**Product brief: four-axis delta picking robot**

**Who needs it and why**
- Packing lines that pick small goods off a conveyor, turn them and set them in trays.
- We build about 200 a year and sell through dealers, who install and service them. Their technicians carry ordinary hand tools.
- The lines have no floor space for a control cabinet, so the robot must carry its own controls.

**Work**
- Working area 1130 mm in diameter: at least 200 mm of vertical travel over all of it, and 300 mm over the inner 900 mm.
- Payload up to 3 kg.
- With 1 kg, a cycle of 25 mm up, 305 mm across, 25 mm down and back in 0.4 s.
- Tool turns 180° either way, at 600°/s or faster.
- Returns to a taught point within 0.2 mm.

**Fitting in**
- Hangs from a frame by three M16 bolts on an 800 mm circle.
- The fixed body stays inside a 1000 mm circle and rises no more than 120 mm above the frame's mounting face.
- Mass up to 125 kg.
- Existing grippers need four M4 threads on a 20 mm circle, a 3 mm pin hole on the same circle and a 14 mm centring bore.
- Supply: 220 V AC, 2 kW at most.

**Surroundings**
- IP65; the line is hosed down.
- Rooms up to 40 °C.

**Safety and service**
- Emergency stop with two independent channels.
- No arm may drop when power fails.
- A technician can change any shoulder's drive while the robot hangs in its frame.

**Open**
- Processes and suppliers are free to choose.

# The design

**1. What the working area asks of the links**

Shoulder axes lie 200 mm from the centre, arms are 350 mm long, rods 800 mm, and the wrists sit 47 mm from the tool axis. At the edge farthest from an arm, 820 mm below the shoulders, shoulder and wrist are √(718² + 820²) = 1090 mm apart, and the links span 1150 mm. A 300 mm arm would leave 10 mm, with arm and rod almost in line and little control of the tool.

I place the work, measured at the wrists, 600 to 900 mm below the shoulder axes. It has the full diameter down to 820 mm, then tapers to 960 mm. The shoulders turn from about -33° to 103°, and their stops stand at -36° and 106°. A full-width cylinder 300 mm high is out of reach there: its lowest corner needs 1151 mm.

**2. Torque and speed at the shoulders**

- Holding: 3 kg of payload and about 2.3 kg of platform, rods and shaft weigh 52 N. At the edges one rod pair carries about 1.25 times that: 52 × 1.25 × 0.35 = 23 N m, or 25 with the arm's own weight.
- Cycle: 355 mm in 0.2 s means 4 × 0.355 / 0.2² = 36 m/s². With 1 kg on board, 3.3 kg × 36 × 0.35 = 42 N m. Arm and rotor bring it to about 60 N m, an estimate.
- Speed: 3.55 m/s at the peak, over 0.35 m, is 580°/s.

A 750 W servomotor (2.4 N m rated, 7.2 peak, 3000 rpm) on a 20:1 planetary reducer at 94 % gives 45 N m rated, 135 peak and 900°/s. At 10:1 the rated 23 N m would not hold the load; at 40:1 the speed falls to 450°/s. The motor's 3.2 N m brake holds 64 N m at the arm.

The reducer's own output bearings carry the arm. Friction carries the torque:
- Hub: seven M6 screws of class 12.9 at 15.5 N m, about 12.9 kN each. 7 × 12.9 kN × 0.1 × 25 mm = 226 N m.
- Housing: eight M5 at 7 N m. 8 × 7 kN × 0.1 × 54.5 mm = 305 N m.

**3. Joints that tilt 45° and come apart by hand**

At the side of the working area a rod leans by asin(565/800) = 45°. Rod ends with captive balls tilt far less. I use 14 mm balls in open cups with acetal liners that cover just under half the ball. One spring at each end of a rod pair holds the cups on: 5.4 N/mm × (66 - 52) mm = 76 N.

At peak torque each rod carries 135 / 0.35 / 2 = 193 N with the rod square to the arm. The liner's rim lies 0.4 mm short of the ball's centre, so this load lifts the cup with about 11 N, or 22 N where the rod has only half that leverage on the arm. At 45° the spring still presses with 54 N.

Arms are carbon tubes of 58 × 2 mm, stressed to about 28 MPa by 135 N m. Rods are carbon tubes of 15 × 1.5 mm.

**4. Turning the tool from above**

A motor on the platform would add over 1 kg to 3.3 kg of moving mass, and a moving cable. Instead a 400 W motor with a 10:1 reducer stands at the base's centre and drives a telescopic ball-spline shaft.

- The work needs 601 to about 1021 mm between the two universal joints; the telescope gives 593 to 1034 mm.
- The joints reach atan(565/601) = 43°. The drive is held to 8 N m, which becomes 8 / cos 43° = 11 N m in the spline, against 16 allowed.
- A 3 kg disc of 100 mm radius has 0.015 kg m². Reaching 600°/s in 0.05 s takes 3.1 N m; the axis is rated for 5 N m and 720°/s.
- The joints are set in phase, so the tool follows the motor evenly.

**5. One casting for frame, housing and cooling**

The base must hold three shoulder seats true to each other, keep water out and take the controls' heat. A welded frame would need long watertight seams and a separate housing. I choose a sand casting in A356 with 15 mm walls: a conical chamber, three hollow lobes for the shoulders, three boxes for the panels and three lugs. Most of the chamber hangs below the mounting face.

Sand casting asks for 1° of draft, 4 mm of stock on machined faces and a core that leaves through the 660 mm mouth. Each reducer seat and its bore are cut in one setting.

Each shoulder drive goes in through an opening behind a dome. Its leads run through the lobe into the chamber, so no cable moves with an arm.

**6. Stops inside the shoulder**

External stops would trap dirt. A lever clamped between hub and reducer swings in a pocket between two TPU buffers, and the seal ring closes the pocket. Each buffer is meant to take 30 J over 10° with at most 250 N m.

**7. Electronics in a hosed-down shell**

Three modules form a triangle round the fourth motor. The inverters' heat sinks stand on the casting's floor through thermal putty; about 20 K over the casting is my estimate. Fans move the inside air only. O-rings close lid, domes and panels, and lip seals close the turning exits.

**8. How the pieces are made, at 200 robots a year**

- Base, lid, top cone and domes: sand cast and machined, since simple patterns suit this number.
- Arm hubs: investment cast, for the crossing barrel and socket.
- Levers, elbow heads and platform: milled from plate.
- Cups, seal rings, spindle and shaft ends: turned.
- Panels, trays and module sheets: laser cut, and bent where needed.
- Rim covers: vacuum formed.
- Buffers and cup liners: injection moulded.
- Heat sinks: sawn from an extruded profile.
- Bought: motors, reducers, spline, joints, bearings, tubes, seals, fans, supply and sockets.

**9. Order of assembly**

1. Bond arms, rods and shaft in jigs.
2. Hang the base. Fit the shoulder drives from the dome side, then levers, buffers and seal rings.
3. Fit the fourth drive, floor fans, modules, cable trays and wiring.
4. Close panels, access plates, domes and lid.
5. Bolt on the arms; fit shaft and platform; set the rods on their balls and hook in the springs.
6. Fit the rim covers and zero each axis with gauges.

To change a shoulder drive, take off the arm, seal ring, lever and dome. Motor and reducer then come out together.

**10. Check against the brief**

- Working area: met. 220 mm of travel over 1130 mm, 300 mm over the inner 900 mm.
- Payload 3 kg: met for holding, 25 N m against 45; to be tested in motion.
- Cycle 0.4 s: missed in steady work, single cycles to be tested; about 60 N m against the reducer's 130 at peak. That is above the 45 N m rating and lasts the whole cycle, half speeding up and half braking, so motor heating decides how long the robot can keep up this pace without pauses. Before release the shoulder motors must give way to ones of at least 4 N m rated torque, or 4 × 20 × 0.94 = 75 N m at the arm, since heavier rotors add to the 60 N m and the closed domes hold heat. Their peak must be limited to 6.9 N m, or 6.9 × 20 × 0.94 = 130 N m, to spare the reducers, and motor heating, inverters, room under the domes and the robot's mass must be checked again. The model doesn't have them yet: it still shows the 750 W motors.
- Tool turn: met, 360° either way at 720°/s.
- Repeatability 0.2 mm: to be tested. The reducer's 1 arcmin is 0.10 mm at the elbow.
- Frame and gripper interfaces: met. Three 18 mm holes take the M16 bolts on 800 mm; four M4 threads and a 3 mm pin hole lie on 20 mm, round a 14 mm bore.
- Body: met, about 870 mm across the lugs and 96 mm above the mounting face.
- Mass: met with the motors as drawn, 110 kg against 125. The stronger ones may add 5 kg each at most.
- Supply: 220 V met; 2 kW to be tested. The motors' ratings add up to 2.65 kW, and to more with the stronger shoulder motors, so they cannot all run at rated power together. The controller must therefore work out their joint power from their currents and speeds and cap it, which the program doesn't show yet, so that the whole robot draws 2 kW at most, which may slow heavy moves.
- IP65 and 40 °C: to be tested.
- Two-channel stop: relays and their wiring provided; the channels' circuits on the boards are still to be designed, then tested as a system.
- Controls on board: the base holds all three modules, without a cabinet. The boards are drawn bare; their circuits must be designed before release.
- Arms hold without power: met, 64 N m against 25.
- Drive change while hanging: met. The reducer's 118 mm flange passes the 152 mm opening; hex keys, a screwdriver, a torque wrench and the gauge pin do the work.

Open before release:
- The arms can move past both ends of the telescope, and some arm positions would make links meet. The controller must check each move beforehand and refuse it if it would do either; this software is still to be written and proven. Buffers back up the telescope only.
- The shoulder reducer is rated at 130 N m and the motor can give 135, so the controller must hold it to 6.9 N m.
- A hit on a stop may reach 250 N m, above the hub joint's 226 N m of friction. A 6 mm dowel backs that joint and takes the other 24 N m as 24 / 0.025 = 1 kN, and the hit needs a test with the stronger motors, whose rotors add to it. First its energy at full speed must be worked out against the buffer's 30 J.

design.py (build123d, millimetres) builds the pieces and their assembly, and ends with product, the parts list, where each made piece names the folder of its shop programs. Its other words: bodies: what moves as one, the first standing still; joins: how the copies of a body hold; joints: a tree, each at 0 in the pose drawn; stops: copies that meet at the end of a range; loops: pins that close a linkage; couples: gears, screws, belts and cables; springs: their two ends; cables: drawn only; order: each copy with the way it comes from, and how far; show: about six seconds of the product at work; stands: false if it is held, hung or bolted down; mounted: what a wall, door or bench holds; yearly: how many are made in a year; spec: the ratings, loads, sizes and flows of such a product; drives: what moves each axis; tools: tool points with their payload. Part 1 of 4:

FILE: design.py
"""Four-axis delta picking robot, 1130 mm working diameter, with its controller in the base."""

import functools
import math
from collections import defaultdict
from types import SimpleNamespace

from build123d import *


# Linkage. Heights of the base count from the shoulder axes; x runs out along an arm, y along its shoulder axis.
SHOULDER_R, ARM_LENGTH, ROD_LENGTH, WRIST_R = 200, 350, 800, 47
BALL_SPAN = 104  # between the two balls of a pair
BALL_DROP = 40  # of the elbow's balls, below the tube's axis
ARM_ANGLES = (-5.5, 25.5, 32)
ARM_RANGE = (-36, 106)
BALL_X = math.sqrt(ARM_LENGTH**2 - BALL_DROP**2)
KINK = math.degrees(math.asin(BALL_DROP / ARM_LENGTH))
UPPER_CROSS_Z, LOWER_CROSS_Z = 45, 44  # above the shoulder axes; above the platform's balls

# Shop standards
PITCH = {3: 0.5, 4: 0.7, 5: 0.8, 6: 1.0, 16: 2.0}
CLEAR = {3: 3.4, 4: 4.5, 5: 5.5, 6: 6.6}
LEAD = 0.5  # lead-in chamfer
SLIP, GLUE_GAP = 0.04, 0.15  # on the diameter
DOWEL_PRESS, DOWEL_PLAY = 0.03, 0.02  # the dowels at the reducers (ISO 2338 h8) are tight in stop lever and drive flange, and slide into the outputs' H7 holes
DRAFT = 1
LEAN = math.tan(math.radians(DRAFT))
GASKET, SQUEEZED = 1, 0.8  # rubber sheet under the sockets, free and fitted
SEAL_GROOVE = {2: (3, 1.6), 3: (4, 2.3)}  # width and depth by the O-ring's cord: squeezed by 20 and 23 %
CLINCH = (5.4, 0.9, 7.9, 2)  # self-clinching nut M4: hole, shank's length, body, its height

# Base casting
WALL = 15
BOSS_R, BOSS_Z, STEP_R, STEP_Z = 130, 78, 192, 109
CONE_R, CONE_Z, CONE_ANGLE = 235, 116, 30
RIM_R, RIM_Z, TOP_Z, MOUTH_R = 368, 300, 327, 330
FLOOR_Z = CONE_Z + WALL
LOBE_R, ARM_FACE, DOME_FACE = 98, 48, 189
LOBE_MOUTH_R, LOBE_MOUTH_TOP, LOBE_LIP = 76, 66, 166  # the opening under the dome
BOX_ANGLE, BOX_FACE, BOX_SIDE, BOX_BLEND = 60, 320, 50, 10
BOX_ROOM, BOX_ROOM_SIDE, BOX_ROOF = 302, 36, 290
LUG_ANGLE, LUG_R, LUG_Z, LUG_TIP, LUG_ROOT = 30, 432, 292, 106, 200
LUG_WAIST = (372, 74, 40)  # where the hollow flanks turn: out from the centre, to the side, radius
MOUNT_R, MOUNT_D = 400, 18  # three bored holes on the 800 mm circle; they also index the casting for machining
EYE_R, EYE_ANGLE, EYE_THREAD = 401.5, 5, 16  # for DIN 580 lifting eyes
PAD_D, PAD_Z, PAD_THREAD = 22, 134, 8  # bosses on the floor
REDUCER_THREAD, RING_THREAD = 10.5, 11.5  # for the M5 screws of the reducers and seal rings
BAY_SEAT = (88, 36)  # the flat pad behind each panel, which cools the braking resistor
SINK_PAD = (146, 70, 15, 147)  # under the motion module's heat sinks: length, width, middle along the module and out from the centre
LEDGE_R, LEDGE_Z, LEDGE_ANGLES, LEDGE_THREAD = 280, 234, (76, 104), 11  # for the modules' stays, the cable trays and their clips
LEDGE_SEAT = (277, 28, 20)  # milled across each: out from the centre, length between the centres of its round ends, width
STOCK, BASE_STOCK = 2, 4  # for machining: on the smaller castings, on the base

# Shoulder: planetary reducer with flange output (ISO 9409-1-50-7-M6; 90 mm pilot, 8 plain holes for M5 on 109) and 80 mm servomotor
REDUCER = SimpleNamespace(boss=63, centre=31.5, circle=50, bolt=6, bolts=8, nose=3, pilot=90, seat=20, flange=118, collar=7, ring=109, ring_bolt=5, ring_bolts=8,
                          body=95, neck=75, length=100, race=80, race_width=10, races=(9, 34), hub=36, clamp=5, ratio=20)
MOTOR = SimpleNamespace(frame=80, corner=52, flange=8, pilot=70, circle=90, bolt=6, shaft=19, shaft_length=35, rotor=43, case=78, brake=30, cap=18, cap_d=62,
                        front=(20, 47, 14), rear=(15, 35, 11))
OUTPUT_Y = 59
SEAT_Y, MOTOR_Y = OUTPUT_Y + REDUCER.seat, OUTPUT_Y + REDUCER.length
RING_D, RING_FACE, RING_SEAT, RING_SCREW_R = 140, 42, 52, 63.5
RING_SCREW_ANGLES = (80, 200, 320)
INDEX_ANGLE, INDEX_LINE = 95, (1, 0.4)  # engraved across the ring's face: width, depth
SEAL = (70, 85, 8)  # DIN 3760
TRACK_D, TRACK_W = 69.5, 11  # the hub's neck, under the steel sleeve that the lip runs on
O_RING = (87, 2)

# End stops, behind the seal ring: a lever on the reducer's output swings in a pocket of the lobe between two curved buffers of TPU, 64 Shore D.
# Each holds 9 cm3, and takes 30 J over 10 degrees with 250 N m at most, which the reducer bears in an emergency
LEVER_T, LEVER_REACH, FINGER_T, FINGER_ANGLE, FINGER_START = 6, 57, 8, 30, 33
BUFFER_IN, BUFFER_OUT, BUFFER_T, BUFFER_ANGLE, BUFFER_EAR = 35, 58, 8, 60, 12  # the ear keys its heel in the pocket's corner
BUFFER_FACES = (ARM_RANGE[0] - KINK - FINGER_ANGLE / 2, ARM_RANGE[1] - KINK + FINGER_ANGLE / 2)
POCKET_Y, POCKET_PLAY = OUTPUT_Y + REDUCER.nose, 0.5  # its floor lies level with the reducer's nose, and leaves the buffers room to swell
OPENING_D, PILOT_END = 72, POCKET_Y - 0.5  # the lobe's wall is open this wide in front of the pilot bore, where it backs the buffers' heels
# Each axis is zeroed by raising its arm against a gauge pin in a reamed hole of the lobe
GAUGE_HOLE, GAUGE_R, GAUGE_ANGLE = (8, 9), 82, 175

# Fourth axis: reducer with flange output (ISO 9409-1-31.5-4-M5; 64 mm pilot) and 60 mm servomotor
REDUCER_4 = SimpleNamespace(boss=40, centre=20, circle=31.5, bolt=5, bolts=4, nose=1, pilot=64, seat=10, flange=88, collar=8, ring=79, ring_bolt=4, ring_bolts=4,
                            body=68, neck=52, length=76, race=54, race_width=7, races=(5, 24), hub=28, clamp=4, ratio=10)
MOTOR_4 = SimpleNamespace(frame=60, corner=40, flange=7, pilot=50, circle=70, bolt=4, shaft=14, shaft_length=30, rotor=31, case=72, brake=0, cap=18, cap_d=50,
                          front=(15, 35, 11), rear=(10, 26, 8))
OUTPUT_4_Z = 86
SEAT_4_Z = OUTPUT_4_Z + REDUCER_4.seat
SEAL_4 = (40, 52, 7)

# Motor dome
DOME_SEAT, DOME_TOP, DOME_FLANGE = 184, 93, 5
DOME_SCREW_R, DOME_SCREW_TOP = 90, 80
DOME_OUTLINE = [(82.5, 0), (78, 30), (72.8, 56), (65.5, 82), (51, 102), (29, 111), (0, 114)]  # radius and height
DOME_FULL, DOME_ROUND = 3.2, 84  # fullness of the upper half at the flange; the height from which it is round
DOME_WALL, DOME_TRACK = 5, (82.5, 79, 24)  # the O-ring's way: radius, top, corner
DOME_SQUAT = 0.06  # the top lies this much nearer than the sides, at the flange

# Side panels
PANEL_SEAT, PANEL_SHIFT, PANEL_Z = 317, -39, 205
PANEL_W, PANEL_H, PANEL_T, PANEL_CORNER = 130, 162, 4, 5
WINDOW_W, WINDOW_H, WINDOW_CORNER = 102, 132, 10  # milled to size
PANEL_TRACK = (109, 140, 13)  # the O-ring's way: width, height, corner
PANEL_SCREWS = [(x, y) for x in (-59.5, 59.5) for y in (-75, 0, 75)]
PORT_X, PORT_ROWS = 26.5, (47, -7, -53)
SOCKET_FLANGE, SOCKET_PITCH, SOCKET_D, CAP_D, CAP_HEIGHT = 33, 26, 24, 30, 22
ROUND_PORT_D = 22
DSUB_PITCH, DSUB_CUTOUT, DSUB_CAP = 25, (19.5, 11), (38, 16, 10)  # DE-9, IEC 60807
DISPLAY = (44, 20)
ACCESS_CORNERS = [(317, 120), (317, 244), (245, 120)]  # out from the centre, up
ACCESS_SCREWS = [(308, 187), (308, 129), (270, 129)]
ACCESS_HOLE, ACCESS_D, ACCESS_T = (288, 152), 22, 2

# Lid and top cone
LID_R, LID_T, LID_SCREW_R, LID_SCREWS = 364, 7, 350, 12
DRUM_R, DRUM_Z, DRUM_MOUTH = 127, 385, 95
RIB = (7, 8, 6)  # width, depth, count
HAT_R, HAT_FOOT, HAT_TOP_R, HAT_H, HAT_T, HAT_MOUTH, HAT_SCREW_R, HAT_SCREWS = 130, 108, 76, 33, 5, 52, 117, 6
TOP_PLATE_T, TOP_SCREW_R = 3, 62
SEAT_RING, SHORT_THREAD = 14, 8.5  # drum and cone are this thick at the top, so that their M4 holes stay blind
LID_SEAL, DRUM_SEAL, TOP_SEAL = (675, 3), (214, 2), (110, 2)  # O-rings: bore and cord

# Rim covers
COVER_R, COVER_Z, COVER_ROUND, COVER_T, COVER_EDGE, COVER_CHORD = 338, 325, 54, 3, 346, 282
GROOVE_ANGLE, GROOVE_T, GROOVE_W, GROOVE_FLARE, COVER_SEAT, COVER_SCREW_Z = 21.5, 3.3, 14, 29, 374, 314
GROOVE_R = COVER_SEAT + GROOVE_T

# Upper arm
HUB_D, HUB_END, HUB_BORE, HUB_FLOOR, HUB_CAP = 76, -33, 64, 41, 3
HUB_FACE, HUB_PILOT_D, HUB_PILOT = OUTPUT_Y - LEVER_T, 25, 4
HUB_WINDOW = 44  # from the socket into the barrel
HUB_WASHER = (12, 6.4, 1.6)  # ISO 7089, hardened: it keeps each screw's head from sinking into the casting
HUB_DOWEL_D, LEVER_DOWEL_D = REDUCER.bolt + DOWEL_PLAY, REDUCER.bolt - DOWEL_PRESS
SOCKET_ROOT, SOCKET_TIP, SOCKET_END, TUBE_START = 73, 66, 77, 42
TUBE_D, TUBE_WALL = 58, 2
HEAD_D, HEAD_START, HEAD_END, HEAD_FLOOR, HEAD_LUG, HEAD_CHIN = 66, 327, 358, 4, 20, 11
HEAD_TAPER = 28
STUD_SEAT = 22  # half the width across the studs' faces
BALL_D, STUD_NECK, STUD_COLLAR, STUD_FLATS, STUD_THREAD = 14, 6.5, 15, 13, 11
STUD_REACH = BALL_SPAN / 2 - STUD_SEAT

# Forearm
ROD_D, ROD_WALL = 15, 1.5
CUP_HEAD, CUP_SHANK, CUP_LENGTH, CUP_FLOOR, CUP_FACE, CUP_RAMP = 21, 18, 60, 38, 0.4, (11, 27)
LINER_D, LINER_HOLE, LINER_LEG, LINER_BARB, LINER_CATCH = 16, 6, 2.6, 0.3, 10.45
PIN_Z, PIN_D, PIN_LENGTH = 33, 4, 30
ROLLER_D, ROLLER_W, ROLLER_GROOVE, ROLLER_Y = 11, 6, 7, 12.2
WIRE_D, STIRRUP_REACH, STIRRUP_TIP = 2, 22, 3
STIRRUP_EYE = (ROLLER_GROOVE + WIRE_D) / 2
STIRRUP_LEG = math.sqrt(STIRRUP_REACH**2 - STIRRUP_EYE**2) - ROLLER_Y
SPRING_D, SPRING_WIRE, SPRING_COILS, SPRING_HOOK = 14, 2, 15, 10
SPRING_FITTED = BALL_SPAN - 2 * STIRRUP_REACH + WIRE_D + 2 * SPRING_WIRE
SPRING_FREE = 52  # 5.4 N/mm: it pulls with 76 N, and with 111 N (1000 MPa in its loops) while a cup is lifted over its ball

# Platform and tool spindle
PLATFORM_T, PLATFORM_EAR, PLATFORM_HUB, PLATFORM_FOOT, PLATFORM_LIP = 18, 57, 42, -16, 27
PLATFORM_HOLE_R, PLATFORM_HOLE_D = 33, 14  # reamed: a gauge in one of them and in the tool flange's pin hole sets the zero of axis 4
BEARING = (12, 32, 10)  # two 7201 B, back to back: their pressure centres lie 28 apart, and the nut closes their preload
BEARING_PITCH = 21
BEARING_Z = -12
RETAINER_D, RETAINER_T, RETAINER_SCREW_R = 47, 3, 20
RETAINER_Z = PLATFORM_T / 2 + 0.3  # its flange stays clear, so that the spigot clamps the outer rings
SPACER_D, SPACER_LENGTH, NUT_HEIGHT = 17, 5, 6
TOOL_Z, TOOL_D, TOOL_T, TOOL_BORE, TOOL_CIRCLE, TOOL_PIN = -30, 35.9, 13, (14, 5), 20, (3, 8)

# Telescopic shaft
YOKE_D, YOKE_BORE, YOKE_HUB, YOKE_END, YOKE_PIN_Z = 22, 10, 13, 24, 18.5  # DIN 808 size 10 x 22
JOINT_PIN, JOINT_PLAY = 5, 0.01
FLANGE_T = 13
SPLINE_D, SPLINE_LENGTH, SPLINE_NUT, NUT_SEAT = 10, 540, (19, 47), 3  # the long nut of this size
SLEEVE_D, SLEEVE_LENGTH, SLEEVE_TOP, SLEEVE_SOCKET, SLEEVE_SCREW = 32, 112, 553, 40, 45
SLEEVE_TAPER, SCREW_TIP = (28, 14), SPLINE_NUT[0] / 2 - 1.5  # its lower end: diameter, length; the set screw's tip, from the axis
SHAFT_TUBE_D, SHAFT_TUBE_WALL, TUBE_END_D, TUBE_END_FLOOR, TUBE_END_TOP = 25, 1.5, 29, 28, 48
STOP_WASHER = (18, 5.5, 2)  # DIN 440, on the spline's end
GUIDE_D, GUIDE_LENGTH, GUIDE_FLAT = SHAFT_TUBE_D - 2 * SHAFT_TUBE_WALL - 0.3, 6, 10  # a bush there runs in the tube; air passes its three flats
SPLINE_BUFFER, TUBE_BUFFER = (18, 10.2, 16), (20, 9.5, 10)  # they take the ends of the telescope's stroke, both through the washer

# Electronic modules: x along the plate, y up, z inward from the base plate
MODULE_R, MODULE_W, MODULE_TOP, MODULE_DEPTH, SHEET = 183, 200, 298, 100, 2
FOOT_W, FOOT_REACH, FOOT_SCREW = 140, 30, (55, 202)
PILLARS = [(x, y) for x in (-92, 92) for y in (148, 291)]
STAY_TOP, STAY_EAR, DRIVER_HOLE = 254, 6, 11  # the flange's top; metal round the screws on the ledges; the way to the feet's screws
STAY_SCREWS = [(x, STAY_TOP - 7) for x in (-92, 92)]
COVER_PLATE = (200, 157, 219.5)  # width, height, middle
BOARD_T, BOARD_SIZE, BOARD_AT, BOARD_GAP = 1.6, (154, 126), (-17, 219), (8, 35)
BOARD_HOLES = [(x, y) for x in (-72, 72) for y in (-58, 58)]
SUPPLY, SUPPLY_Y = (159, 97, 30), 219
SUPPLY_HOLES = [(x, y) for x in (-58.5, 58.5) for y in (-38.5, 38.5)]
BRACKET_W, BRACKET_SPAN, BRACKET_H, BRACKET_FOOT = 170, 116, 36, 18
BRACKET_SCREWS = [(x, SUPPLY_Y + y) for x in (-70, 70) for y in (-70, 70)]
LINK_SIZE, LINK_AT = (112, 112), (-35, SUPPLY_Y)  # its capacitors, 35 x 50, end 4.4 under the cover
LINK_HOLES = [(x, y) for x in (-45, 45) for y in (-50, 50)]
RECTIFIER_AT, LIMITER_AT, BYPASS_AT, BYPASS_PITCH = (-42, 278), (-2, 278), (48, 278), 50  # on the cover
RELAY_XS, RELAY_Y, RELAY_SCREWS = (-24, 24), 220, [(-17.5, -25), (17.5, 25)]  # on the stay, from the base's centre
LINK_FAN_AT = (53, SUPPLY_Y)
INVERTER, INVERTER_ROWS, INVERTER_SLOT = (44.4, 22, 5.4), 12.6, (19.65, -0.85, 3.5)  # SDIP-25L; the slots for its screws: along, across, width
INVERTER_Y, INVERTER_XS, INVERTER_LIFT = 22, (-6, 46), BOARD_GAP[0] - INVERTER[2]  # on the servo board
CONTROL_PINS = [20.85 - x for x in (0, 2.35, 5.95, 8.3, 10.65, 14.25, 16.6, 20.2, 22.55, 24.9, 28.5, 30.85, 34.45, 36.8, 39.15, 41.5)]
POWER_PINS = [0] + [side * x for side in (-1, 1) for x in (6.5, 11.2, 15.9, 20.6)]
PIN_ROWS = ((-INVERTER_ROWS, CONTROL_PINS, 1.1), (INVERTER_ROWS, POWER_PINS, 1.5))  # place, pins, hole
INVERTER_SCREWS = [(x + side * INVERTER_SLOT[0], INVERTER_Y + INVERTER_SLOT[1]) for x in INVERTER_XS for side in (-1, 1)]
SCREW_WINDOW = 7  # in the board, under each of these screws
PEG = (3.25, 11.43, 10.94)  # of an RJ45 socket: diameter, pitch, from the board's edge
# Each servo board's heat sink lies on its two inverters, with paste, and stands with a leg on the casting's floor; x and y as on the board.
# At 0.8 K/W down the leg and 0.75 K/W through the fins, their 46 W leave them 20 K over the casting: 87 C at full power in a room of 40 C
SINK_END, SINK_Y, SINK_LENGTH, SINK_W, SINK_BASE, SINK_FIN = 102, 13, 140, 70, 7, 16
SINK_FINS, FIN_T, SINK_SKIM = 13, 1.6, 0.5
SINK_LEG, LEG_LIFT, SINK_FOOT, PUTTY_T, LEG_HOLE = 8, 8.5, (30, 7), 1.5, 10  # putty fills the gap under the foot, and leaves no load on the board
SINK_POSTS, SINK_SCREW, SENSOR_X = [(-24, -12.5), (64, -12.5)], 20, 92
DUCT_X, DUCT_Y, DUCT_Z = BOARD_AT[0] + SINK_END, BOARD_AT[1] + SINK_Y, 47  # the fan that draws through both sinks
DUCT_W, DUCT_H, DUCT_FOOT, DUCT_WINDOW = 88, 91, 20, (66, 14)
DUCT_SCREWS = [(DUCT_X - 12, DUCT_Y + y) for y in (-30, 30)]
FAN_80, FAN_60, FAN_T = (80, 71.5), (60, 50), 25  # side, screw pitch
FLOOR_FAN_AT, FAN_PLATE_W, FAN_PLATE_SCREW = (160, 115), 92, 65
BAY_R, BAY_SHIFT, BAY_PITCH = 266, -25, 70  # the place for a unit behind each panel
EARTH_AT = (95, 207)

# Cable trays, from ledge to ledge across each gap between two modules: signals lie on top, motor cables hang underneath; angles count from the gap's middle
TRAY_IN, TRAY_OUT, TRAY_T, TRAY_GAP, TRAY_ANGLE, TRAY_EAR = 238, 270, 3, 30, 46, (4, 1.5)
SIGNAL_R, POWER_R, SIGNAL_TIES, POWER_TIES, BRIDGE_TIE = 261, 246, (-23, 0, 23), (-34.5, -11.5, 11.5, 34.5), 23
TIE_HOLE, TIE_RISE, TIE_STALK = CLINCH[0], 2, 17  # push-mount ties, which also fit a spare hole for a clinch nut; the foot's height, plain and raised
PLATE_TIES, STAY_TIE, DECK_TIE, LEG_TIE = [(92, 262), (92, 192)], (0, 256), (55, 263), (-78, 19)
GLAND_HOLE, GLANDS = 16.3, [(-23, 213), (29, 213), (3, 232)]  # in the stay, for the motor cables' screens

# Plugs: the edge of the board where each socket opens, and its place along that edge
SERVO_PLUGS = {"motor a": ("top", INVERTER_XS[0]), "link": ("top", 20), "motor b": ("top", INVERTER_XS[1]), "bus": ("left", 38), "encoder a": ("left", 6), "encoder b": ("left", -18)}
CONTROLLER_PLUGS = {"pendant": ("top", -51.5), "auxiliary": ("top", -16), "rs232": ("top", 9.5), "rs485": ("top", 21.5), "network a": ("top", 37.5), "network b": ("top", 57.5),
                    "supply": ("left", 43), "battery": ("left", 33), "bus io": ("left", 18), "bus a": ("left", -4), "bus b": ("left", -29),
                    "sensor a": ("right", 35), "sensor b": ("right", 25), "relay 1": ("right", -31), "relay 2": ("right", -46)}
FANS = ("sink fan", "floor fan 3", "cover fan", "floor fan 1", "link fan", "floor fan 2")
IO_PLUGS = {"signals": ("left", 29), "panel": ("left", -13), "bypass": ("left", -25), **{name: ("left", -35 - 10 * k) for k, name in enumerate(FANS[4:])},
            **{f"brake {k + 1}": ("right", 48 - 10 * k) for k in range(3)}, "bus": ("right", 13), **{name: ("right", -12 - 10 * k) for k, name in enumerate(FANS[:4])}}
LINK_PLUGS = {"rectifier": ("top", -19), "link a": ("top", 8), "link b": ("top", 27), "dump": ("left", 30), "resistor": ("left", 10)}


# ---------------------------------------------------------------- frames and features


def point(place, x=0, y=0, z=0):
    return (place * Pos(x, y, z)).position


def way(place, x=0, y=0, z=0):
    return point(place, x, y, z) - place.position


def polar(radius, angle):
    return radius * math.cos(math.radians(angle)), radius * math.sin(math.radians(angle))


def ring_of(radius, count, first=0):
    return [polar(radius, first + 360 * k / count) for k in range(count)]


def on(place, spots, z=0):
    return [place * Pos(x, y, z) for x, y in spots]


def facing(angle):
    """An upright frame whose z looks out along that bearing; y is up."""
    return Plane((0, 0, 0), x_dir=(*polar(1, angle + 90), 0), z_dir=(*polar(1, angle), 0)).location


THIRDS = [Rot(0, 0, 120 * k) for k in range(3)]
FLIP = Rot(180, 0, 0)
LOW = (Align.CENTER, Align.CENTER, Align.MIN)
DRIVE = Pos(SHOULDER_R, 0, 0) * facing(90)
BOX = facing(BOX_ANGLE)
PANEL = BOX * Pos(PANEL_SHIFT, PANEL_Z, PANEL_SEAT)
ACCESS = facing(BOX_ANGLE + 90) * Pos(0, CONE_Z, BOX_SIDE) * Rot(DRAFT, 0, 0) * Pos(0, -CONE_Z, 0)
MODULE = facing(-90) * Pos(0, 0, -MODULE_R)
BAY = Rot(0, 0, BOX_ANGLE) * Pos(BAY_R, BAY_SHIFT, PAD_Z) * Rot(0, 0, 90)
GROOVES = [facing(90 + side * GROOVE_ANGLE) for side in (-1, 1)]

DOME_SCREWS = [polar(DOME_SCREW_R, -45 * k) for k in range(5)] + [(side * DOME_SCREW_R, DOME_SCREW_TOP) for side in (-1, 1)]
RING_SCREWS = [polar(RING_SCREW_R, a) for a in RING_SCREW_ANGLES]
REDUCER_BOLTS = ring_of(REDUCER.ring / 2, REDUCER.ring_bolts, 22.5)
REDUCER_4_BOLTS = ring_of(REDUCER_4.ring / 2, REDUCER_4.ring_bolts, 22.5)
HUB_DOWEL, *HUB_BOLTS = ring_of(REDUCER.circle / 2, REDUCER.bolts)
FLANGE_DOWEL, FLANGE_BOLTS = (REDUCER_4.circle / 2, 0), ring_of(REDUCER_4.circle / 2, REDUCER_4.bolts, 45)
BUFFERS = [Rot(0, 0, BUFFER_FACES[0]) * Pos(0, 0, POCKET_Y - BUFFER_T / 2) * FLIP, Rot(0, 0, BUFFER_FACES[1]) * Pos(0, 0, POCKET_Y - BUFFER_T / 2)]
GAUGE_AT = polar(GAUGE_R, GAUGE_ANGLE)
LID_HOLES = ring_of(LID_SCREW_R, LID_SCREWS, 15)
HAT_HOLES, TOP_HOLES = ring_of(HAT_SCREW_R, HAT_SCREWS), ring_of(TOP_SCREW_R, HAT_SCREWS)
EYES = [polar(EYE_R, LUG_ANGLE + side * EYE_ANGLE) for side in (-1, 1)]
FOOT_PADS = [(side * FOOT_SCREW[0], FOOT_SCREW[1]) for side in (-1, 1)]
FAN_PADS = [(FLOOR_FAN_AT[0], FLOOR_FAN_AT[1] + side * FAN_PLATE_SCREW) for side in (-1, 1)]
BAY_PADS = [tuple(point(BAY, side * BAY_PITCH / 2))[:2] for side in (-1, 1)]
BOSSES = [third * Pos(x, y, PAD_Z) for third in THIRDS for x, y in FOOT_PADS + FAN_PADS] + [THIRDS[1] * Pos(*EARTH_AT, PAD_Z)]
SINK_PAD_AT = THIRDS[2] * Pos(*SINK_PAD[2:], PAD_Z)
LEDGES = [polar(LEDGE_R, a) for a in LEDGE_ANGLES]
LEDGE_SEATS = [third * Rot(0, 0, a) * Pos(LEDGE_SEAT[0], 0, LEDGE_Z) * Rot(0, 0, 90) for third in THIRDS for a in LEDGE_ANGLES]
ACCESS_HOLES = [(-r, z) for r, z in ACCESS_SCREWS]
RETAINER_HOLES = ring_of(RETAINER_SCREW_R, 3)
TOOL_HOLES = ring_of(TOOL_CIRCLE / 2, 4, 45)


def thrice(places):
    return [third * place for third in THIRDS for place in places]


def square(pitch, x=0, y=0):
    return [(x + a * pitch / 2, y + b * pitch / 2) for a in (-1, 1) for b in (-1, 1)]


def profile(corners, plane=Plane.XZ):
    """A closed sketch through corners (x, y) or (x, y, fillet radius)."""
    with BuildSketch() as sketch:
        with BuildLine():
            Polyline(*[c[:2] for c in corners], close=True)
        make_face()
        for x, y, radius in (c for c in corners if len(c) == 3):
            fillet(sketch.vertices().sort_by_distance((x, y, 0))[0], radius)
    return plane * sketch.sketch


def arch(radius, top, corner=0, plane=Plane.XY):
    """The outline of a lobe: a half circle below the axis, straight sides up to top."""
    with BuildSketch() as sketch:
        with BuildLine():
            ThreePointArc((-radius, 0), (0, -radius), (radius, 0))
            Polyline((radius, 0), (radius, top), (-radius, top), (-radius, 0))
        make_face()
        if corner:
            fillet(sketch.vertices().group_by(Axis.Y)[-1], corner)
    return plane * sketch.sketch


def sector(inner, outer, start, end):
    with BuildSketch() as sketch:
        with BuildLine():
            for radius in (inner, outer):
                CenterArc((0, 0), radius, start, end - start)
            for angle in (start, end):
                Line(polar(inner, angle), polar(outer, angle))
        make_face()
    return sketch.sketch


def dome_track(grown=0):
    return arch(*(size + grown for size in DOME_TRACK))


def panel_track(grown=0):
    width, height, corner = PANEL_TRACK
    with BuildSketch() as sketch:
        RectangleRounded(width + 2 * grown, height + 2 * grown, corner + grown)
    return sketch.sketch


def shaped_groove(track):
    """What the groove for a 2 mm cord takes out below z = 0."""
    width, depth = SEAL_GROOVE[2]
    with BuildPart() as tool:
        with BuildSketch():
            add(track(width / 2))
            add(track(-width / 2), mode=Mode.SUBTRACT)
        extrude(amount=-depth)
    return tool.part


def round_groove(bore, cord, z):
    (width, depth), radius = SEAL_GROOVE[cord], (bore + cord) / 2
    revolve(profile([(radius - width / 2, z), (radius + width / 2, z), (radius + width / 2, z - depth), (radius - width / 2, z - depth)]), Axis.Z, mode=Mode.SUBTRACT)


def edge_near(part, spot):
    return min(part.edges(), key=lambda edge: ((edge @ 0 + edge @ 1) / 2 - spot).length)


def drill_depth(size, thread):
    return thread + 3 * PITCH[size]


def tip(d):
    return 0.3 * d  # of a 118 degree drill


@functools.cache
def hole_tool(*corners):
    with BuildPart() as tool:
        revolve(profile([(0, 0), *corners, *([(0, corners[-1][1])] if corners[-1][0] else [])]), Axis.Z)
    return tool.part


def sink(places, *corners):
    with Locations(*places):
        add(hole_tool(*corners), mode=Mode.SUBTRACT)


def holes(places, d, depth):
    sink(places, (d / 2, 0), (d / 2, -depth))


def drilled(places, d, depth):
    sink(places, (d / 2, 0), (d / 2, -depth), (0, -depth - tip(d)))


def bores(places, d, depth):
    sink(places, (d / 2 + LEAD, 0), (d / 2, -LEAD), (d / 2, -depth))


def tapped(places, size, thread):
    core, depth = size - PITCH[size], drill_depth(size, thread)
    sink(places, (size / 2, 0), (size / 2, -thread), (core / 2, -thread), (core / 2, -depth), (0, -depth - tip(core)))


def rod(d, start, end, mode=Mode.ADD, at=Location()):
    with Locations(at * Pos(0, 0, (start + end) / 2)):
        Cylinder(d / 2, abs(end - start), mode=mode)


# ---------------------------------------------------------------- base casting


def cone_radius(z):
    return CONE_R + (z - CONE_Z) * math.tan(math.radians(CONE_ANGLE))


def box_plan(face, side, back, z):
    """The plan of a panel box and its lobe, at height z."""
    corner, root = point(BOX, side, 0, face), point(BOX, side, 0, BOSS_R)
    far = corner.X + (corner.Y - back) * math.tan(math.radians(BOX_ANGLE))
    return profile([(root.X, back), (far, back), (corner.X, corner.Y), (root.X, root.Y)], Plane.XY.offset(z))


@functools.cache
def tower():
    """One lobe with the panel box above it, drafted from the top."""
    top, low = RIM_Z + 5, -LOBE_R - 5
    dx, dz = polar(LOBE_R, -DRAFT)
    half = lambda z: dx + (z - dz) * LEAN
    grown = (top - CONE_Z) * LEAN
    with BuildPart() as part:
        extrude(box_plan(BOX_FACE + grown, BOX_SIDE + grown, ARM_FACE - top * LEAN, top), top - low, dir=(0, 0, -1), taper=DRAFT)
        with BuildSketch(Plane(DRIVE)):
            with BuildLine():
                ThreePointArc((-dx, dz), (0, -LOBE_R), (dx, dz))
                Polyline((dx, dz), (half(CONE_Z), CONE_Z), (SHOULDER_R, CONE_Z), (SHOULDER_R, top), (-half(top), top), (-dx, dz))
            make_face()
        extrude(amount=RIM_R, mode=Mode.INTERSECT)
        under_box = [(DOME_FACE + low * LEAN, low), (DOME_FACE + CONE_Z * LEAN, CONE_Z), (RIM_R, CONE_Z), (RIM_R, low)]
        extrude(profile(under_box, Plane.YZ), RIM_R, both=True, mode=Mode.SUBTRACT)
        fillet(part.edges().filter_by(lambda e: e.center().Y < ARM_FACE + 3 and e.center().X > SHOULDER_R - LOBE_R - 3 and e.center().Z < top - 1), 6)
        for radius, outer in ((BOX_BLEND, True), (5, False)):  # the corners of the panel's face
            fillet(part.edges().filter_by(lambda e: e.center().Y > DOME_FACE and e.center().X > LOBE_R and (e.center().X > SHOULDER_R) == outer and CONE_Z + 1 < e.center().Z < top - 1), radius)
    return part.part


@functools.cache
def base_body(top=TOP_Z):
    """The outside of the casting; the pattern is the same with stock on top."""
    out = (top - TOP_Z) * LEAN
    with BuildPart() as part:
        revolve(profile([(0, BOSS_Z), (BOSS_R, BOSS_Z, 8), (BOSS_R + 2, STEP_Z, 4), (STEP_R, STEP_Z, 3), (STEP_R + 1, CONE_Z), (CONE_R, CONE_Z, 5),
                         (cone_radius(RIM_Z), RIM_Z, 6), (RIM_R - (TOP_Z - RIM_Z) * LEAN, RIM_Z, 3), (RIM_R + out, top), (0, top)]), Axis.Z)
        flat = [(BOX_FACE, CONE_Z), (BOX_FACE + (RIM_Z - CONE_Z) * LEAN, RIM_Z), (LUG_R, RIM_Z), (LUG_R, CONE_Z)]
        for third in THIRDS:  # the boxes' faces run on across the cone
            extrude(profile(flat, Plane(third * Rot(0, 0, BOX_ANGLE) * Rot(90, 0, 0))), BOSS_R + 20, both=True, mode=Mode.SUBTRACT)
        with Locations(*THIRDS):
            add(tower())
        root = MOUTH_R - 10
        flank = [(root, LUG_ROOT / 2 + out), (root + 30, LUG_ROOT / 2 + out), (LUG_WAIST[0] + out, LUG_WAIST[1] + out, LUG_WAIST[2]), (LUG_R + out, LUG_TIP / 2 + out, 8)]
        lug = [(x, -y, *corner) for x, y, *corner in flank] + flank[::-1]
        for third in THIRDS:
            extrude(profile(lug, Plane(third * Rot(0, 0, LUG_ANGLE) * Pos(0, 0, top))), top - LUG_Z, dir=(0, 0, -1), taper=DRAFT)
        reach = COVER_SEAT + BASE_STOCK + out
        for groove in thrice([Rot(0, 0, 90 + side * GROOVE_ANGLE) for side in (-1, 1)]):  # seats of the rim covers
            extrude(profile([(RIM_R - 8, -16 - out), (reach, -10 - out), (reach, 10 + out), (RIM_R - 8, 16 + out)], Plane(groove * Pos(0, 0, top))),
                    top - RIM_Z - 3, dir=(0, 0, -1), taper=DRAFT)
        # Blends: lobe to cone, box to lobe, lug to cone and box
        side, middle = SHOULDER_R + LOBE_R, (CONE_Z + RIM_Z) / 2
        for radius, spots in ((6, [(cone_radius(middle) - 25, ARM_FACE, middle - 35), (side, 2 * ARM_FACE, BOX_ROOF - 25)]), (4, [(SHOULDER_R, DOME_FACE, CONE_Z)]),
                              (4, [(side + 17, 110, LUG_Z), (side + 5, 170, LUG_Z), (side - 26, 216, LUG_Z)])):
            fillet([edge_near(part, point(third, *spot)) for third in THIRDS for spot in spots], radius)
    return part.part


@functools.cache
def lobe_room():
    back = ARM_FACE + WALL
    with BuildPart() as part:
        extrude(box_plan(BOX_ROOM, BOX_ROOM_SIDE, back, FLOOR_Z), BOX_ROOF - FLOOR_Z, dir=(0, 0, 1))
        with Locations((SHOULDER_R + LOBE_R - WALL, 0, 0)):
            Box(RIM_R, 2 * RIM_R, 2 * RIM_R, align=(Align.MIN, Align.CENTER, Align.CENTER), mode=Mode.SUBTRACT)
        extrude(arch(LOBE_R - WALL, FLOOR_Z, plane=Plane(DRIVE).offset(back)), LOBE_LIP - back)
        rod(RING_D, back, SEAT_Y + BASE_STOCK, Mode.SUBTRACT, DRIVE)
        for d, start in ((OPENING_D, ARM_FACE - 3), (REDUCER.pilot, PILOT_END + BASE_STOCK)):
            rod(d - 2 * BASE_STOCK, start, SEAT_Y + BASE_STOCK, at=DRIVE * Rot(0, 0, 90))
        extrude(arch(LOBE_MOUTH_R, LOBE_MOUTH_TOP, 20, Plane(DRIVE).offset(LOBE_LIP)), DOME_FACE + 3 - LOBE_LIP)
        with BuildSketch(Plane(PANEL).offset(BOX_ROOM - PANEL_SEAT)):
            RectangleRounded(WINDOW_W - 2 * BASE_STOCK, WINDOW_H - 2 * BASE_STOCK, WINDOW_CORNER)
        extrude(amount=BOX_FACE + 5 - BOX_ROOM)
        rod(ACCESS_D, -2 * WALL, 1, at=ACCESS * Pos(-ACCESS_HOLE[0], ACCESS_HOLE[1]))
    return part.part


@functools.cache
def base_room(top=TOP_Z):
    """The core: control chamber, hollow lobes and windows."""
    thick = WALL / math.cos(math.radians(CONE_ANGLE))
    neck = CONE_Z + (MOUTH_R + thick - CONE_R) / math.tan(math.radians(CONE_ANGLE))
    well, seat, mouth = BOSS_Z + WALL, REDUCER_4.flange / 2 + 6, SEAL_4[1] / 2 - BASE_STOCK
    with BuildPart() as part:
        revolve(profile([(0, BOSS_Z), (mouth, BOSS_Z), (mouth, SEAT_4_Z + BASE_STOCK), (seat, SEAT_4_Z + BASE_STOCK), (seat + 8, well, 5), (BOSS_R - WALL, well, 6),
                         (BOSS_R - WALL + 2, STEP_Z + WALL, 8), (STEP_R - 2 * WALL, STEP_Z + WALL, 5), (STEP_R - WALL, FLOOR_Z),
                         (cone_radius(FLOOR_Z) - thick, FLOOR_Z), (MOUTH_R, neck), (MOUTH_R, top), (0, top)]), Axis.Z)
        flat = [(BOX_ROOM, CONE_Z), (BOX_ROOM, BOX_ROOF + 2), (MOUTH_R + 2, neck + 6), (MOUTH_R + 2, CONE_Z)]
        for third in THIRDS:
            extrude(profile(flat, Plane(third * Rot(0, 0, BOX_ANGLE) * Rot(90, 0, 0))), BOSS_R + 20, both=True, mode=Mode.SUBTRACT)
        with Locations(*THIRDS):
            add(lobe_room())
        holes([boss * Pos(0, 0, BASE_STOCK) for boss in BOSSES], PAD_D, PAD_Z + BASE_STOCK - STEP_Z - WALL + 2)
        with BuildSketch(Plane(SINK_PAD_AT).offset(BASE_STOCK)):
            RectangleRounded(*SINK_PAD[:2], 4)
        extrude(amount=well - 2 - PAD_Z - BASE_STOCK, mode=Mode.SUBTRACT)
        with BuildSketch(*[Plane(bay).offset(BASE_STOCK) for bay in thrice([BAY])]):
            RectangleRounded(*BAY_SEAT, 8)
        extrude(amount=FLOOR_Z - 2 - PAD_Z - BASE_STOCK, mode=Mode.SUBTRACT)
        for angle in LEDGE_ANGLES:
            for third in THIRDS:
                ledge = [(LEDGE_R - 10, -11, 8), (LEDGE_R + 17, -11), (LEDGE_R + 17, 11), (LEDGE_R - 10, 11, 8)]
                extrude(profile(ledge, Plane(third * Rot(0, 0, angle) * Pos(0, 0, LEDGE_Z + BASE_STOCK))), 50, dir=(0, 0, -1), mode=Mode.SUBTRACT)
    return part.part


EAR_AT = polar(BUFFER_OUT, BUFFER_ANGLE - math.degrees(math.asin(BUFFER_EAR / 2 / BUFFER_OUT)) + 1)


def stop_pocket():
    """The way of the stop lever, with a buffer's seat at each end."""
    with BuildSketch() as sketch:
        add(sector(BUFFER_IN - BUFFER_EAR, BUFFER_OUT + POCKET_PLAY, BUFFER_FACES[0] - BUFFER_ANGLE, BUFFER_FACES[1] + BUFFER_ANGLE))
        with Locations(*[tuple(point(buffer, *EAR_AT))[:2] for buffer in BUFFERS]):
            Circle((BUFFER_EAR + GLUE_GAP) / 2)
    return sketch.sketch


@functools.cache
def make_base():
    lobes, panels, top = thrice([DRIVE]), thrice([PANEL]), Pos(0, 0, TOP_Z)
    with BuildPart() as part:
        add(base_body())
        add(base_room(), mode=Mode.SUBTRACT)
        # Top face: mounting holes, lifting eyes, lid, rim covers
        holes(thrice([top * Pos(*polar(MOUNT_R, LUG_ANGLE))]), MOUNT_D, TOP_Z - LUG_Z)
        holes(thrice(on(top, EYES)), EYE_THREAD, TOP_Z - LUG_Z)
        tapped(on(top, LID_HOLES), 5, 11)
        round_groove(*LID_SEAL, TOP_Z)
        with Locations(*thrice([g * Pos(0, TOP_Z, COVER_SEAT) for g in GROOVES])):
            Box(40, 60, 10, align=(Align.CENTER, Align.CENTER, Align.MIN), mode=Mode.SUBTRACT)
        tapped(thrice([g * Pos(0, COVER_SCREW_Z, COVER_SEAT) for g in GROOVES]), 5, 11)
        # Floor: bosses, ledges and the seat of the fourth axis
        holes([boss * FLIP for boss in BOSSES], PAD_D + 1, BASE_STOCK + 1)
        with Locations(*thrice([BAY])):
            Box(BAY_SEAT[0] + 1, BAY_SEAT[1] + 1, BASE_STOCK + 1, align=LOW, mode=Mode.SUBTRACT)
        with Locations(SINK_PAD_AT):
            Box(SINK_PAD[0] + 1, SINK_PAD[1] + 1, BASE_STOCK + 1, align=LOW, mode=Mode.SUBTRACT)
        with BuildSketch(*[Plane(seat) for seat in LEDGE_SEATS]):
            SlotCenterToCenter(*LEDGE_SEAT[1:])
        extrude(amount=BASE_STOCK + 2, mode=Mode.SUBTRACT)
        tapped(BOSSES + thrice(on(Location(), BAY_PADS, PAD_Z)), 5, PAD_THREAD)
        tapped(thrice(on(Location(), LEDGES, LEDGE_Z)), 5, LEDGE_THREAD)
        seat = Pos(0, 0, SEAT_4_Z)
        holes([seat * FLIP], REDUCER_4.flange + 20, BASE_STOCK + 1)
        bores([seat], REDUCER_4.pilot, REDUCER_4.seat)
        holes([seat], SEAL_4[1], SEAT_4_Z - BOSS_Z)
        tapped(on(seat, REDUCER_4_BOLTS), 4, 10)
        # Lobes, from the arm's side
        ring_seats = [lobe * Pos(0, 0, RING_SEAT) for lobe in lobes]
        holes(ring_seats, RING_D + SLIP, 10)
        for ring_seat in ring_seats:
            extrude(ring_seat * stop_pocket(), POCKET_Y - RING_SEAT, dir=way(ring_seat, z=1), mode=Mode.SUBTRACT)
        holes([ring_seat * FLIP for ring_seat in ring_seats], OPENING_D, SEAT_Y - RING_SEAT)
        drilled([lobe * Pos(*GAUGE_AT, ARM_FACE - 1) * FLIP for lobe in lobes], GAUGE_HOLE[0], GAUGE_HOLE[1] + 2)
        tapped([p * FLIP for lobe in lobes for p in on(lobe, RING_SCREWS, RING_SEAT)], 5, RING_THREAD)
        # Lobes, from the dome's side
        holes([lobe * Pos(0, 0, SEAT_Y) * FLIP for lobe in lobes], REDUCER.flange + 2, BASE_STOCK + 1)
        bores([lobe * Pos(0, 0, SEAT_Y) for lobe in lobes], REDUCER.pilot, SEAT_Y - PILOT_END)
        tapped([p for lobe in lobes for p in on(lobe, REDUCER_BOLTS, SEAT_Y)], REDUCER.ring_bolt, REDUCER_THREAD)
        for lobe in lobes:
            extrude(arch(LOBE_R + 5, DOME_TOP + 1, plane=Plane(lobe).offset(DOME_SEAT)), 10, mode=Mode.SUBTRACT)
        tapped([p for lobe in lobes for p in on(lobe, DOME_SCREWS, DOME_SEAT)], 5, 10)
        # Panel seats and access plates
        with BuildSketch(*[Plane(p) for p in panels]):
            RectangleRounded(PANEL_W + 1, PANEL_H + 1, PANEL_CORNER + 0.5)
        extrude(amount=8, mode=Mode.SUBTRACT)
        with BuildSketch(*[Plane(p) for p in panels]):
            RectangleRounded(WINDOW_W, WINDOW_H, WINDOW_CORNER)
        extrude(amount=BOX_ROOM - PANEL_SEAT, mode=Mode.SUBTRACT)
        with Locations(*panels):
            add(shaped_groove(panel_track), mode=Mode.SUBTRACT)
        tapped([p for panel in panels for p in on(panel, PANEL_SCREWS)], 4, SHORT_THREAD)
        tapped(thrice(on(ACCESS, ACCESS_HOLES)), 4, SHORT_THREAD)
    return part.part


# ---------------------------------------------------------------- lid, domes and covers


@functools.cache
def lid_casting(stock=0):
    """The lid stands on z = 0; the pattern has stock on its two joint faces."""
    high, inner = DRUM_Z - TOP_Z, DRUM_R - LID_T
    seal = [(MOUTH_R - 4, 0), (MOUTH_R - 2, -stock), (LID_R + stock * LEAN * 2, -stock)] if stock else [(LID_R, 0)]
    with BuildPart() as part:
        revolve(profile([*seal, (LID_R - LID_T * LEAN * 2, LID_T, 1.5), (DRUM_R + 2, LID_T, 5), (DRUM_R - stock / 25, high + stock), (DRUM_MOUTH - stock / 20, high + stock),
                         (DRUM_MOUTH + 0.5, high - SEAT_RING), (inner, high - SEAT_RING, 1), (inner + 2, 0, 5)]), Axis.Z)
        width, depth, count = RIB
        for k in range(count):
            rib = [(DRUM_R + 4, -width / 2), (MOUTH_R - 10, -width / 2), (MOUTH_R - 10, width / 2), (DRUM_R + 4, width / 2)]
            extrude(profile(rib, Plane(Rot(0, 0, 360 * k / count))), depth, dir=(0, 0, -1), taper=5)
        fillet(part.edges().filter_by(GeomType.LINE).filter_by(lambda e: abs(e.center().Z) < 0.01 and DRUM_R < e.center().length < MOUTH_R - 9), 2.5)
    return part.part


def make_lid():
    with BuildPart() as part:
        add(lid_casting())
        holes(on(Pos(0, 0, LID_T), LID_HOLES), CLEAR[5], LID_T)
        tapped(on(Pos(0, 0, DRUM_Z - TOP_Z), HAT_HOLES), 4, SHORT_THREAD)
        round_groove(*DRUM_SEAL, DRUM_Z - TOP_Z)
    return part.part

@functools.cache
def hat_casting(stock=0):
    inner = HAT_H - SEAT_RING
    slope = (HAT_FOOT - HAT_TOP_R) / (HAT_H - HAT_T - 3)
    with BuildPart() as part:
        revolve(profile([(HAT_R + stock / 25, -stock), (HAT_R - 0.2, HAT_T, 1), (HAT_FOOT, HAT_T, 4), (HAT_TOP_R, HAT_H - 3, 2), (HAT_TOP_R - 0.1 - stock / 30, HAT_H + stock),
                         (HAT_MOUTH - stock / 20, HAT_H + stock), (HAT_MOUTH + 0.5, inner), (HAT_FOOT - 8 - slope * (inner - HAT_T), inner, 4),
                         (HAT_FOOT - 6, 3, 3), (HAT_FOOT - 5.7 + stock / 10, -stock)]), Axis.Z)
    return part.part


def make_top_cone():
    with BuildPart() as part:
        add(hat_casting())
        holes(on(Pos(0, 0, HAT_T), HAT_HOLES), CLEAR[4], HAT_T)
        tapped(on(Pos(0, 0, HAT_H), TOP_HOLES), 4, SHORT_THREAD)
        round_groove(*TOP_SEAL, HAT_H)
    return part.part


def flat_ring(outer, inner, spots, screw, thickness):
    with BuildPart() as part:
        with BuildSketch():
            Circle(outer)
            if inner:
                Circle(inner, mode=Mode.SUBTRACT)
            if spots:
                with Locations(*spots):
                    Circle(CLEAR[screw] / 2, mode=Mode.SUBTRACT)
        extrude(amount=thickness)
    return part.part


def make_top_plate():
    return flat_ring(HAT_TOP_R, 0, TOP_HOLES, 4, TOP_PLATE_T)


def dome_section(height, radius, fullness):
    """Round below the axis, fuller and a little lower above it."""
    squat = 1 - DOME_SQUAT * (fullness - 2) / (DOME_FULL - 2)
    lower = [polar(radius, -15 * k) for k in range(13)]
    upper = [(radius * c / reach, squat * radius * s / reach) for c, s in ring_of(1, 24)[:13] for reach in [(abs(c) ** fullness + abs(s) ** fullness) ** (1 / fullness)]]
    with BuildSketch(Plane.XY.offset(height)) as sketch:
        with BuildLine():
            for spots, up in ((upper, 1), (lower, -1)):
                add(Edge.make_spline([Vector(p) for p in spots], tangents=[Vector(0, up), Vector(0, -up)], parameters=[math.radians(15 * k) * radius for k in range(13)], scale=False))
        make_face()
    return sketch.sketch


@functools.cache
def dome_form(inset):
    """Lofted through even steps along the outline; inset gives the inside."""
    outline, sections = Edge.make_spline([Vector(p) for p in DOME_OUTLINE], tangents=[Vector(-0.15, 1), Vector(-1, 0)]), []
    for k in range(22):
        spot = outline @ (k / 21.7) + Vector(0, 0, 1).cross(outline % (k / 21.7)) * inset
        fade = max(0, 1 - spot.Y / DOME_ROUND) ** 1.4
        sections.append(dome_section(spot.Y + (1 - inset) * (k == 0) * 0.9, spot.X, 2 + (DOME_FULL - 2) * min(fade, 1)))
    with BuildPart() as part:
        loft(sections)
    return part.part


@functools.cache
def dome_body(stock=0):
    grown = stock * 2 * LEAN
    with BuildPart() as part:
        extrude(arch(LOBE_R + grown, DOME_TOP + grown, 3 + grown, Plane.XY.offset(-stock)), DOME_FLANGE + stock, taper=2 * DRAFT)
        add(dome_form(0))
        fillet(part.faces().filter_by(Plane.XY).sort_by(Axis.Z)[1].inner_wires()[0].edges(), 2.5)
    return part.part


def make_motor_dome():
    with BuildPart() as part:
        add(dome_body())
        add(dome_form(DOME_WALL), mode=Mode.SUBTRACT)
        holes(on(Pos(0, 0, DOME_FLANGE), DOME_SCREWS), CLEAR[5], DOME_FLANGE)
        with Locations((0, 0, SEAL_GROOVE[2][1])):
            add(shaped_groove(dome_track), mode=Mode.SUBTRACT)
    return part.part


@functools.cache
def cover_body(inset, chord):
    """The rim cover's outside (inset 0) or the face of its forming tool (inset COVER_T), from the chord outward along +y."""
    radius = COVER_ROUND - inset
    edge = polar(radius, 84)
    flare = math.tan(math.radians(GROOVE_FLARE))
    floor, half = COVER_SEAT if inset else GROOVE_R, GROOVE_W / 2 + inset * math.tan(math.radians(45 - GROOVE_FLARE / 2))
    with BuildPart() as part:
        with BuildSketch(Plane.XZ):
            with BuildLine():
                ThreePointArc((COVER_R + edge[0], COVER_Z - edge[1]), (COVER_R + radius, COVER_Z), (COVER_R + edge[0], COVER_Z + edge[1]))
                flank = edge[1] + (COVER_R + edge[0] - STEP_R) * edge[0] / edge[1]
                Polyline((COVER_R + edge[0], COVER_Z + edge[1]), (STEP_R, COVER_Z + flank), (STEP_R, COVER_Z - flank), (COVER_R + edge[0], COVER_Z - edge[1]))
            make_face()
        revolve(axis=Axis.Z, revolution_arc=180)
        split(bisect_by=Plane((0, chord, 0), z_dir=(0, 1, 0)))
        for side in (-1, 1):
            groove = [(floor, -half, 4 + inset), (floor + 30, -half - 30 * flare), (floor + 30, half + 30 * flare), (floor, half, 4 + inset)]
            extrude(profile(groove, Plane(Rot(0, 0, 90 + side * GROOVE_ANGLE) * Pos(0, 0, COVER_Z))), 2 * COVER_ROUND, both=True, mode=Mode.SUBTRACT)
        fillet(part.edges().filter_by(GeomType.BSPLINE).filter_by(lambda e: e.length < 2 * COVER_ROUND), COVER_T + 2 - inset)
    return part.part


def make_rim_cover():
    with BuildPart() as part:
        add(cover_body(0, COVER_CHORD))
        add(cover_body(COVER_T, COVER_CHORD - 5), mode=Mode.SUBTRACT)
        rod(2 * COVER_EDGE, 0, 2 * COVER_Z, Mode.SUBTRACT)
        holes([g * Pos(0, COVER_SCREW_Z, GROOVE_R + 1) for g in GROOVES], CLEAR[5], COVER_T + 2)
    return part.part


# ---------------------------------------------------------------- panels

FLANGE_PORTS = [(side * PORT_X, PORT_ROWS[0]) for side in (-1, 1)]
ROUND_PORTS = [(side * PORT_X, PORT_ROWS[1]) for side in (-1, 1)]
SERIAL_PORTS = [(side * PORT_X, PORT_ROWS[2]) for side in (-1, 1)]
INLET_PORT, SIGNAL_PORT, RELEASE_PORT, DISPLAY_AT = (32, -41), (-32, -41), (0, 10), (0, 48)  # on the power panel
BUTTON_D = 16


def panel(thickness, round_holes=(), windows=()):
    with BuildPart() as part:
        with BuildSketch():
            RectangleRounded(PANEL_W, PANEL_H, PANEL_CORNER)
            for spots, d in [(PANEL_SCREWS, CLEAR[4]), *round_holes]:
                with Locations(*spots):
                    Circle(d / 2, mode=Mode.SUBTRACT)
            for spots, size, corner in windows:
                with Locations(*spots):
                    RectangleRounded(*size, corner, mode=Mode.SUBTRACT)
        extrude(amount=thickness)
    return part.part


def socket_screws(ports):
    return [spot for port in ports for spot in square(SOCKET_PITCH, *port)]


SERIAL_SCREWS = [(x + side * DSUB_PITCH / 2, y) for x, y in SERIAL_PORTS for side in (-1, 1)]


def make_battery_panel():
    return panel(PANEL_T)


def make_power_panel():
    ports = [INLET_PORT, SIGNAL_PORT]
    return panel(PANEL_T, [(ports, SOCKET_D + 0.5), (socket_screws(ports), 3), ([RELEASE_PORT], BUTTON_D + 0.2)], [([DISPLAY_AT], DISPLAY, 1)])


def make_signal_panel():
    return panel(PANEL_T, [(FLANGE_PORTS, SOCKET_D + 0.5), (socket_screws(FLANGE_PORTS), 3), (ROUND_PORTS, ROUND_PORT_D + 0.3), (SERIAL_SCREWS, 3)],
                 [(SERIAL_PORTS, DSUB_CUTOUT, 3)])


def make_socket_gasket():
    with BuildPart() as part:
        with BuildSketch():
            RectangleRounded(SOCKET_FLANGE, SOCKET_FLANGE, 3.5)
            Circle(SOCKET_D / 2 + 0.25, mode=Mode.SUBTRACT)
            with Locations(*square(SOCKET_PITCH)):
                Circle(CLEAR[3] / 2, mode=Mode.SUBTRACT)
        extrude(amount=GASKET)
    return part.part


def make_network_gasket():
    return flat_ring(CAP_D / 2 + 0.5, ROUND_PORT_D / 2 + 0.15, [], 3, GASKET)


def make_button_gasket():
    return flat_ring(BUTTON_D / 2 + 2.5, BUTTON_D / 2 + 0.15, [], 3, GASKET)


def make_serial_gasket():
    with BuildPart() as part:
        with BuildSketch():
            RectangleRounded(*DSUB_CAP[:2], 4)
            RectangleRounded(DSUB_CUTOUT[0] - 1, DSUB_CUTOUT[1] - 1, 2.5, mode=Mode.SUBTRACT)
            with GridLocations(DSUB_PITCH, 0, 2, 1):
                Circle(CLEAR[3] / 2, mode=Mode.SUBTRACT)
        extrude(amount=GASKET)
    return part.part


def make_access_plate():
    with BuildPart() as part:
        extrude(profile([(-r, z, 3) for r, z in ACCESS_CORNERS], Plane.XY), ACCESS_T, dir=(0, 0, 1))
        holes(on(Pos(0, 0, ACCESS_T), ACCESS_HOLES), CLEAR[4], ACCESS_T)
    return part.part


# ---------------------------------------------------------------- upper arm


def make_seal_ring():
    """z runs along the shoulder axis, as in the base."""
    lip, seat, rim = SEAL[0] / 2 + 1, SEAL[1] / 2, RING_D / 2
    with BuildPart() as part:
        revolve(profile([(lip, RING_FACE), (rim - 1, RING_FACE), (rim, RING_FACE + 1), (rim, RING_SEAT - LEAD), (rim - LEAD, RING_SEAT),
                         (seat + LEAD, RING_SEAT), (seat, RING_SEAT - LEAD), (seat, RING_SEAT - SEAL[2]), (lip, RING_SEAT - SEAL[2])]), Axis.Z)
        holes(on(Pos(0, 0, RING_SEAT), RING_SCREWS), CLEAR[5], RING_SEAT - RING_FACE)
        with Locations(Rot(0, 0, INDEX_ANGLE) * Pos((lip + rim) / 2, 0, RING_FACE)):
            Box(rim - lip + 2, *INDEX_LINE, align=LOW, mode=Mode.SUBTRACT)
    return part.part


def lever_outline():
    with BuildSketch() as sketch:
        add(sector(REDUCER.centre / 2, LEVER_REACH, 180 - FINGER_ANGLE / 2, 180 + FINGER_ANGLE / 2))
        Circle(REDUCER.boss / 2)
        for radius, size in ((LEVER_REACH, 1), (REDUCER.boss / 2, 4)):
            fillet(sketch.vertices().filter_by(lambda v: abs(math.hypot(v.X, v.Y) - radius) < 0.01 and v.X < 0 and abs(v.Y) > 1), size)
    return sketch.sketch


def make_stop_lever():
    """Clamped between hub and reducer, its finger away from the arm; z runs along the shoulder axis"""
    spigot, end = (REDUCER.centre - SLIP) / 2, OUTPUT_Y + HUB_PILOT
    with BuildPart() as part:
        extrude(Pos(0, 0, HUB_FACE) * lever_outline(), FINGER_T, dir=(0, 0, 1))
        rod(2 * FINGER_START, OUTPUT_Y, end, Mode.SUBTRACT)
        revolve(profile([(0, OUTPUT_Y), (spigot, OUTPUT_Y), (spigot, end - LEAD), (spigot - LEAD, end), (0, end)]), Axis.Z)
        bores([Pos(0, 0, HUB_FACE) * FLIP], HUB_PILOT_D, end - HUB_FACE)
        holes(on(Pos(0, 0, OUTPUT_Y), HUB_BOLTS), CLEAR[6], LEVER_T)
        holes([Pos(*HUB_DOWEL, OUTPUT_Y)], LEVER_DOWEL_D, LEVER_T)
    return part.part


def make_stop_buffer():
    """The finger meets its face at angle 0; it is parted at its middle plane, so that either side may lie up"""
    with BuildPart() as part:
        with BuildSketch():
            add(sector(BUFFER_IN, BUFFER_OUT, 0, BUFFER_ANGLE))
            with Locations(EAR_AT):
                Circle(BUFFER_EAR / 2)
        extrude(amount=BUFFER_T / 2, taper=DRAFT)
        mirror(about=Plane.XY)
    return part.part


ALONG_ARM = Rot(0, 90, 0)


def hub_body(stock=0):
    """The hub as cast: z along the shoulder axis, x along the arm."""
    neck, pilot = TRACK_D / 2 + stock, (HUB_PILOT_D - SLIP) / 2 + stock
    with BuildPart() as part:
        revolve(profile([(0, HUB_END - stock), (HUB_D / 2, HUB_END - stock), (HUB_D / 2, HUB_FLOOR + stock), (neck, HUB_FLOOR + stock), (neck, HUB_FACE + stock),
                         (pilot, HUB_FACE + stock), (pilot, HUB_FACE + HUB_PILOT + stock), (0, HUB_FACE + HUB_PILOT + stock)]), Axis.Z)
        taper = (SOCKET_ROOT - SOCKET_TIP) / 2 / SOCKET_END
        revolve(profile([(0, 0), (0, SOCKET_ROOT / 2), (SOCKET_END + stock, SOCKET_TIP / 2 - stock * taper), (SOCKET_END + stock, 0)], Plane.XY), Axis.X)
        with Locations((0, 0, HUB_END - stock)):
            Box(2 * HUB_D, 2 * HUB_D, HUB_D, align=(Align.CENTER, Align.CENTER, Align.MAX), mode=Mode.SUBTRACT)
    return part.part


def make_arm_hub():
    with BuildPart() as part:
        add(hub_body())
        for radius, z in ((TRACK_D / 2, HUB_FACE), ((HUB_PILOT_D - SLIP) / 2, HUB_FACE + HUB_PILOT)):
            revolve(profile([(radius, z - LEAD), (radius, z), (radius - LEAD, z)]), Axis.Z, mode=Mode.SUBTRACT)
        bores([Pos(0, 0, HUB_END) * FLIP], HUB_BORE, HUB_FLOOR - HUB_END)
        bores([ALONG_ARM * Pos(0, 0, SOCKET_END)], TUBE_D + GLUE_GAP, SOCKET_END - TUBE_START)
        rod(HUB_WINDOW, 0, TUBE_START, Mode.SUBTRACT, ALONG_ARM)
        holes(on(Pos(0, 0, HUB_FACE), HUB_BOLTS), CLEAR[6], HUB_FACE - HUB_FLOOR)
        holes([Pos(*HUB_DOWEL, HUB_FACE)], HUB_DOWEL_D, HUB_FACE - HUB_FLOOR)
    return part.part


def make_hub_cap():
    spigot, ledge = (HUB_BORE + 0.09) / 2, HUB_D / 2 - 2  # pressed in; a blade under the rim prises it out
    with BuildPart() as part:
        revolve(profile([(0, -HUB_CAP), (HUB_D / 2 - 1, -HUB_CAP), (HUB_D / 2, 1 - HUB_CAP), (HUB_D / 2, -1), (ledge, -1), (ledge, 0), (spigot, 0), (spigot, 6 - LEAD),
                         (spigot - LEAD, 6), (spigot - 2, 6), (spigot - 2, -1), (0, -1)]), Axis.Z)
    return part.part


def tube(outer, inner, length):
    with BuildPart() as part:
        with BuildSketch():
            Circle(outer / 2)
            Circle(inner / 2, mode=Mode.SUBTRACT)
        extrude(amount=length)
    return part.part


ARM_TUBE_LENGTH = HEAD_END - HEAD_FLOOR - TUBE_START


def make_arm_tube():
    return tube(TUBE_D, TUBE_D - 2 * TUBE_WALL, ARM_TUBE_LENGTH)
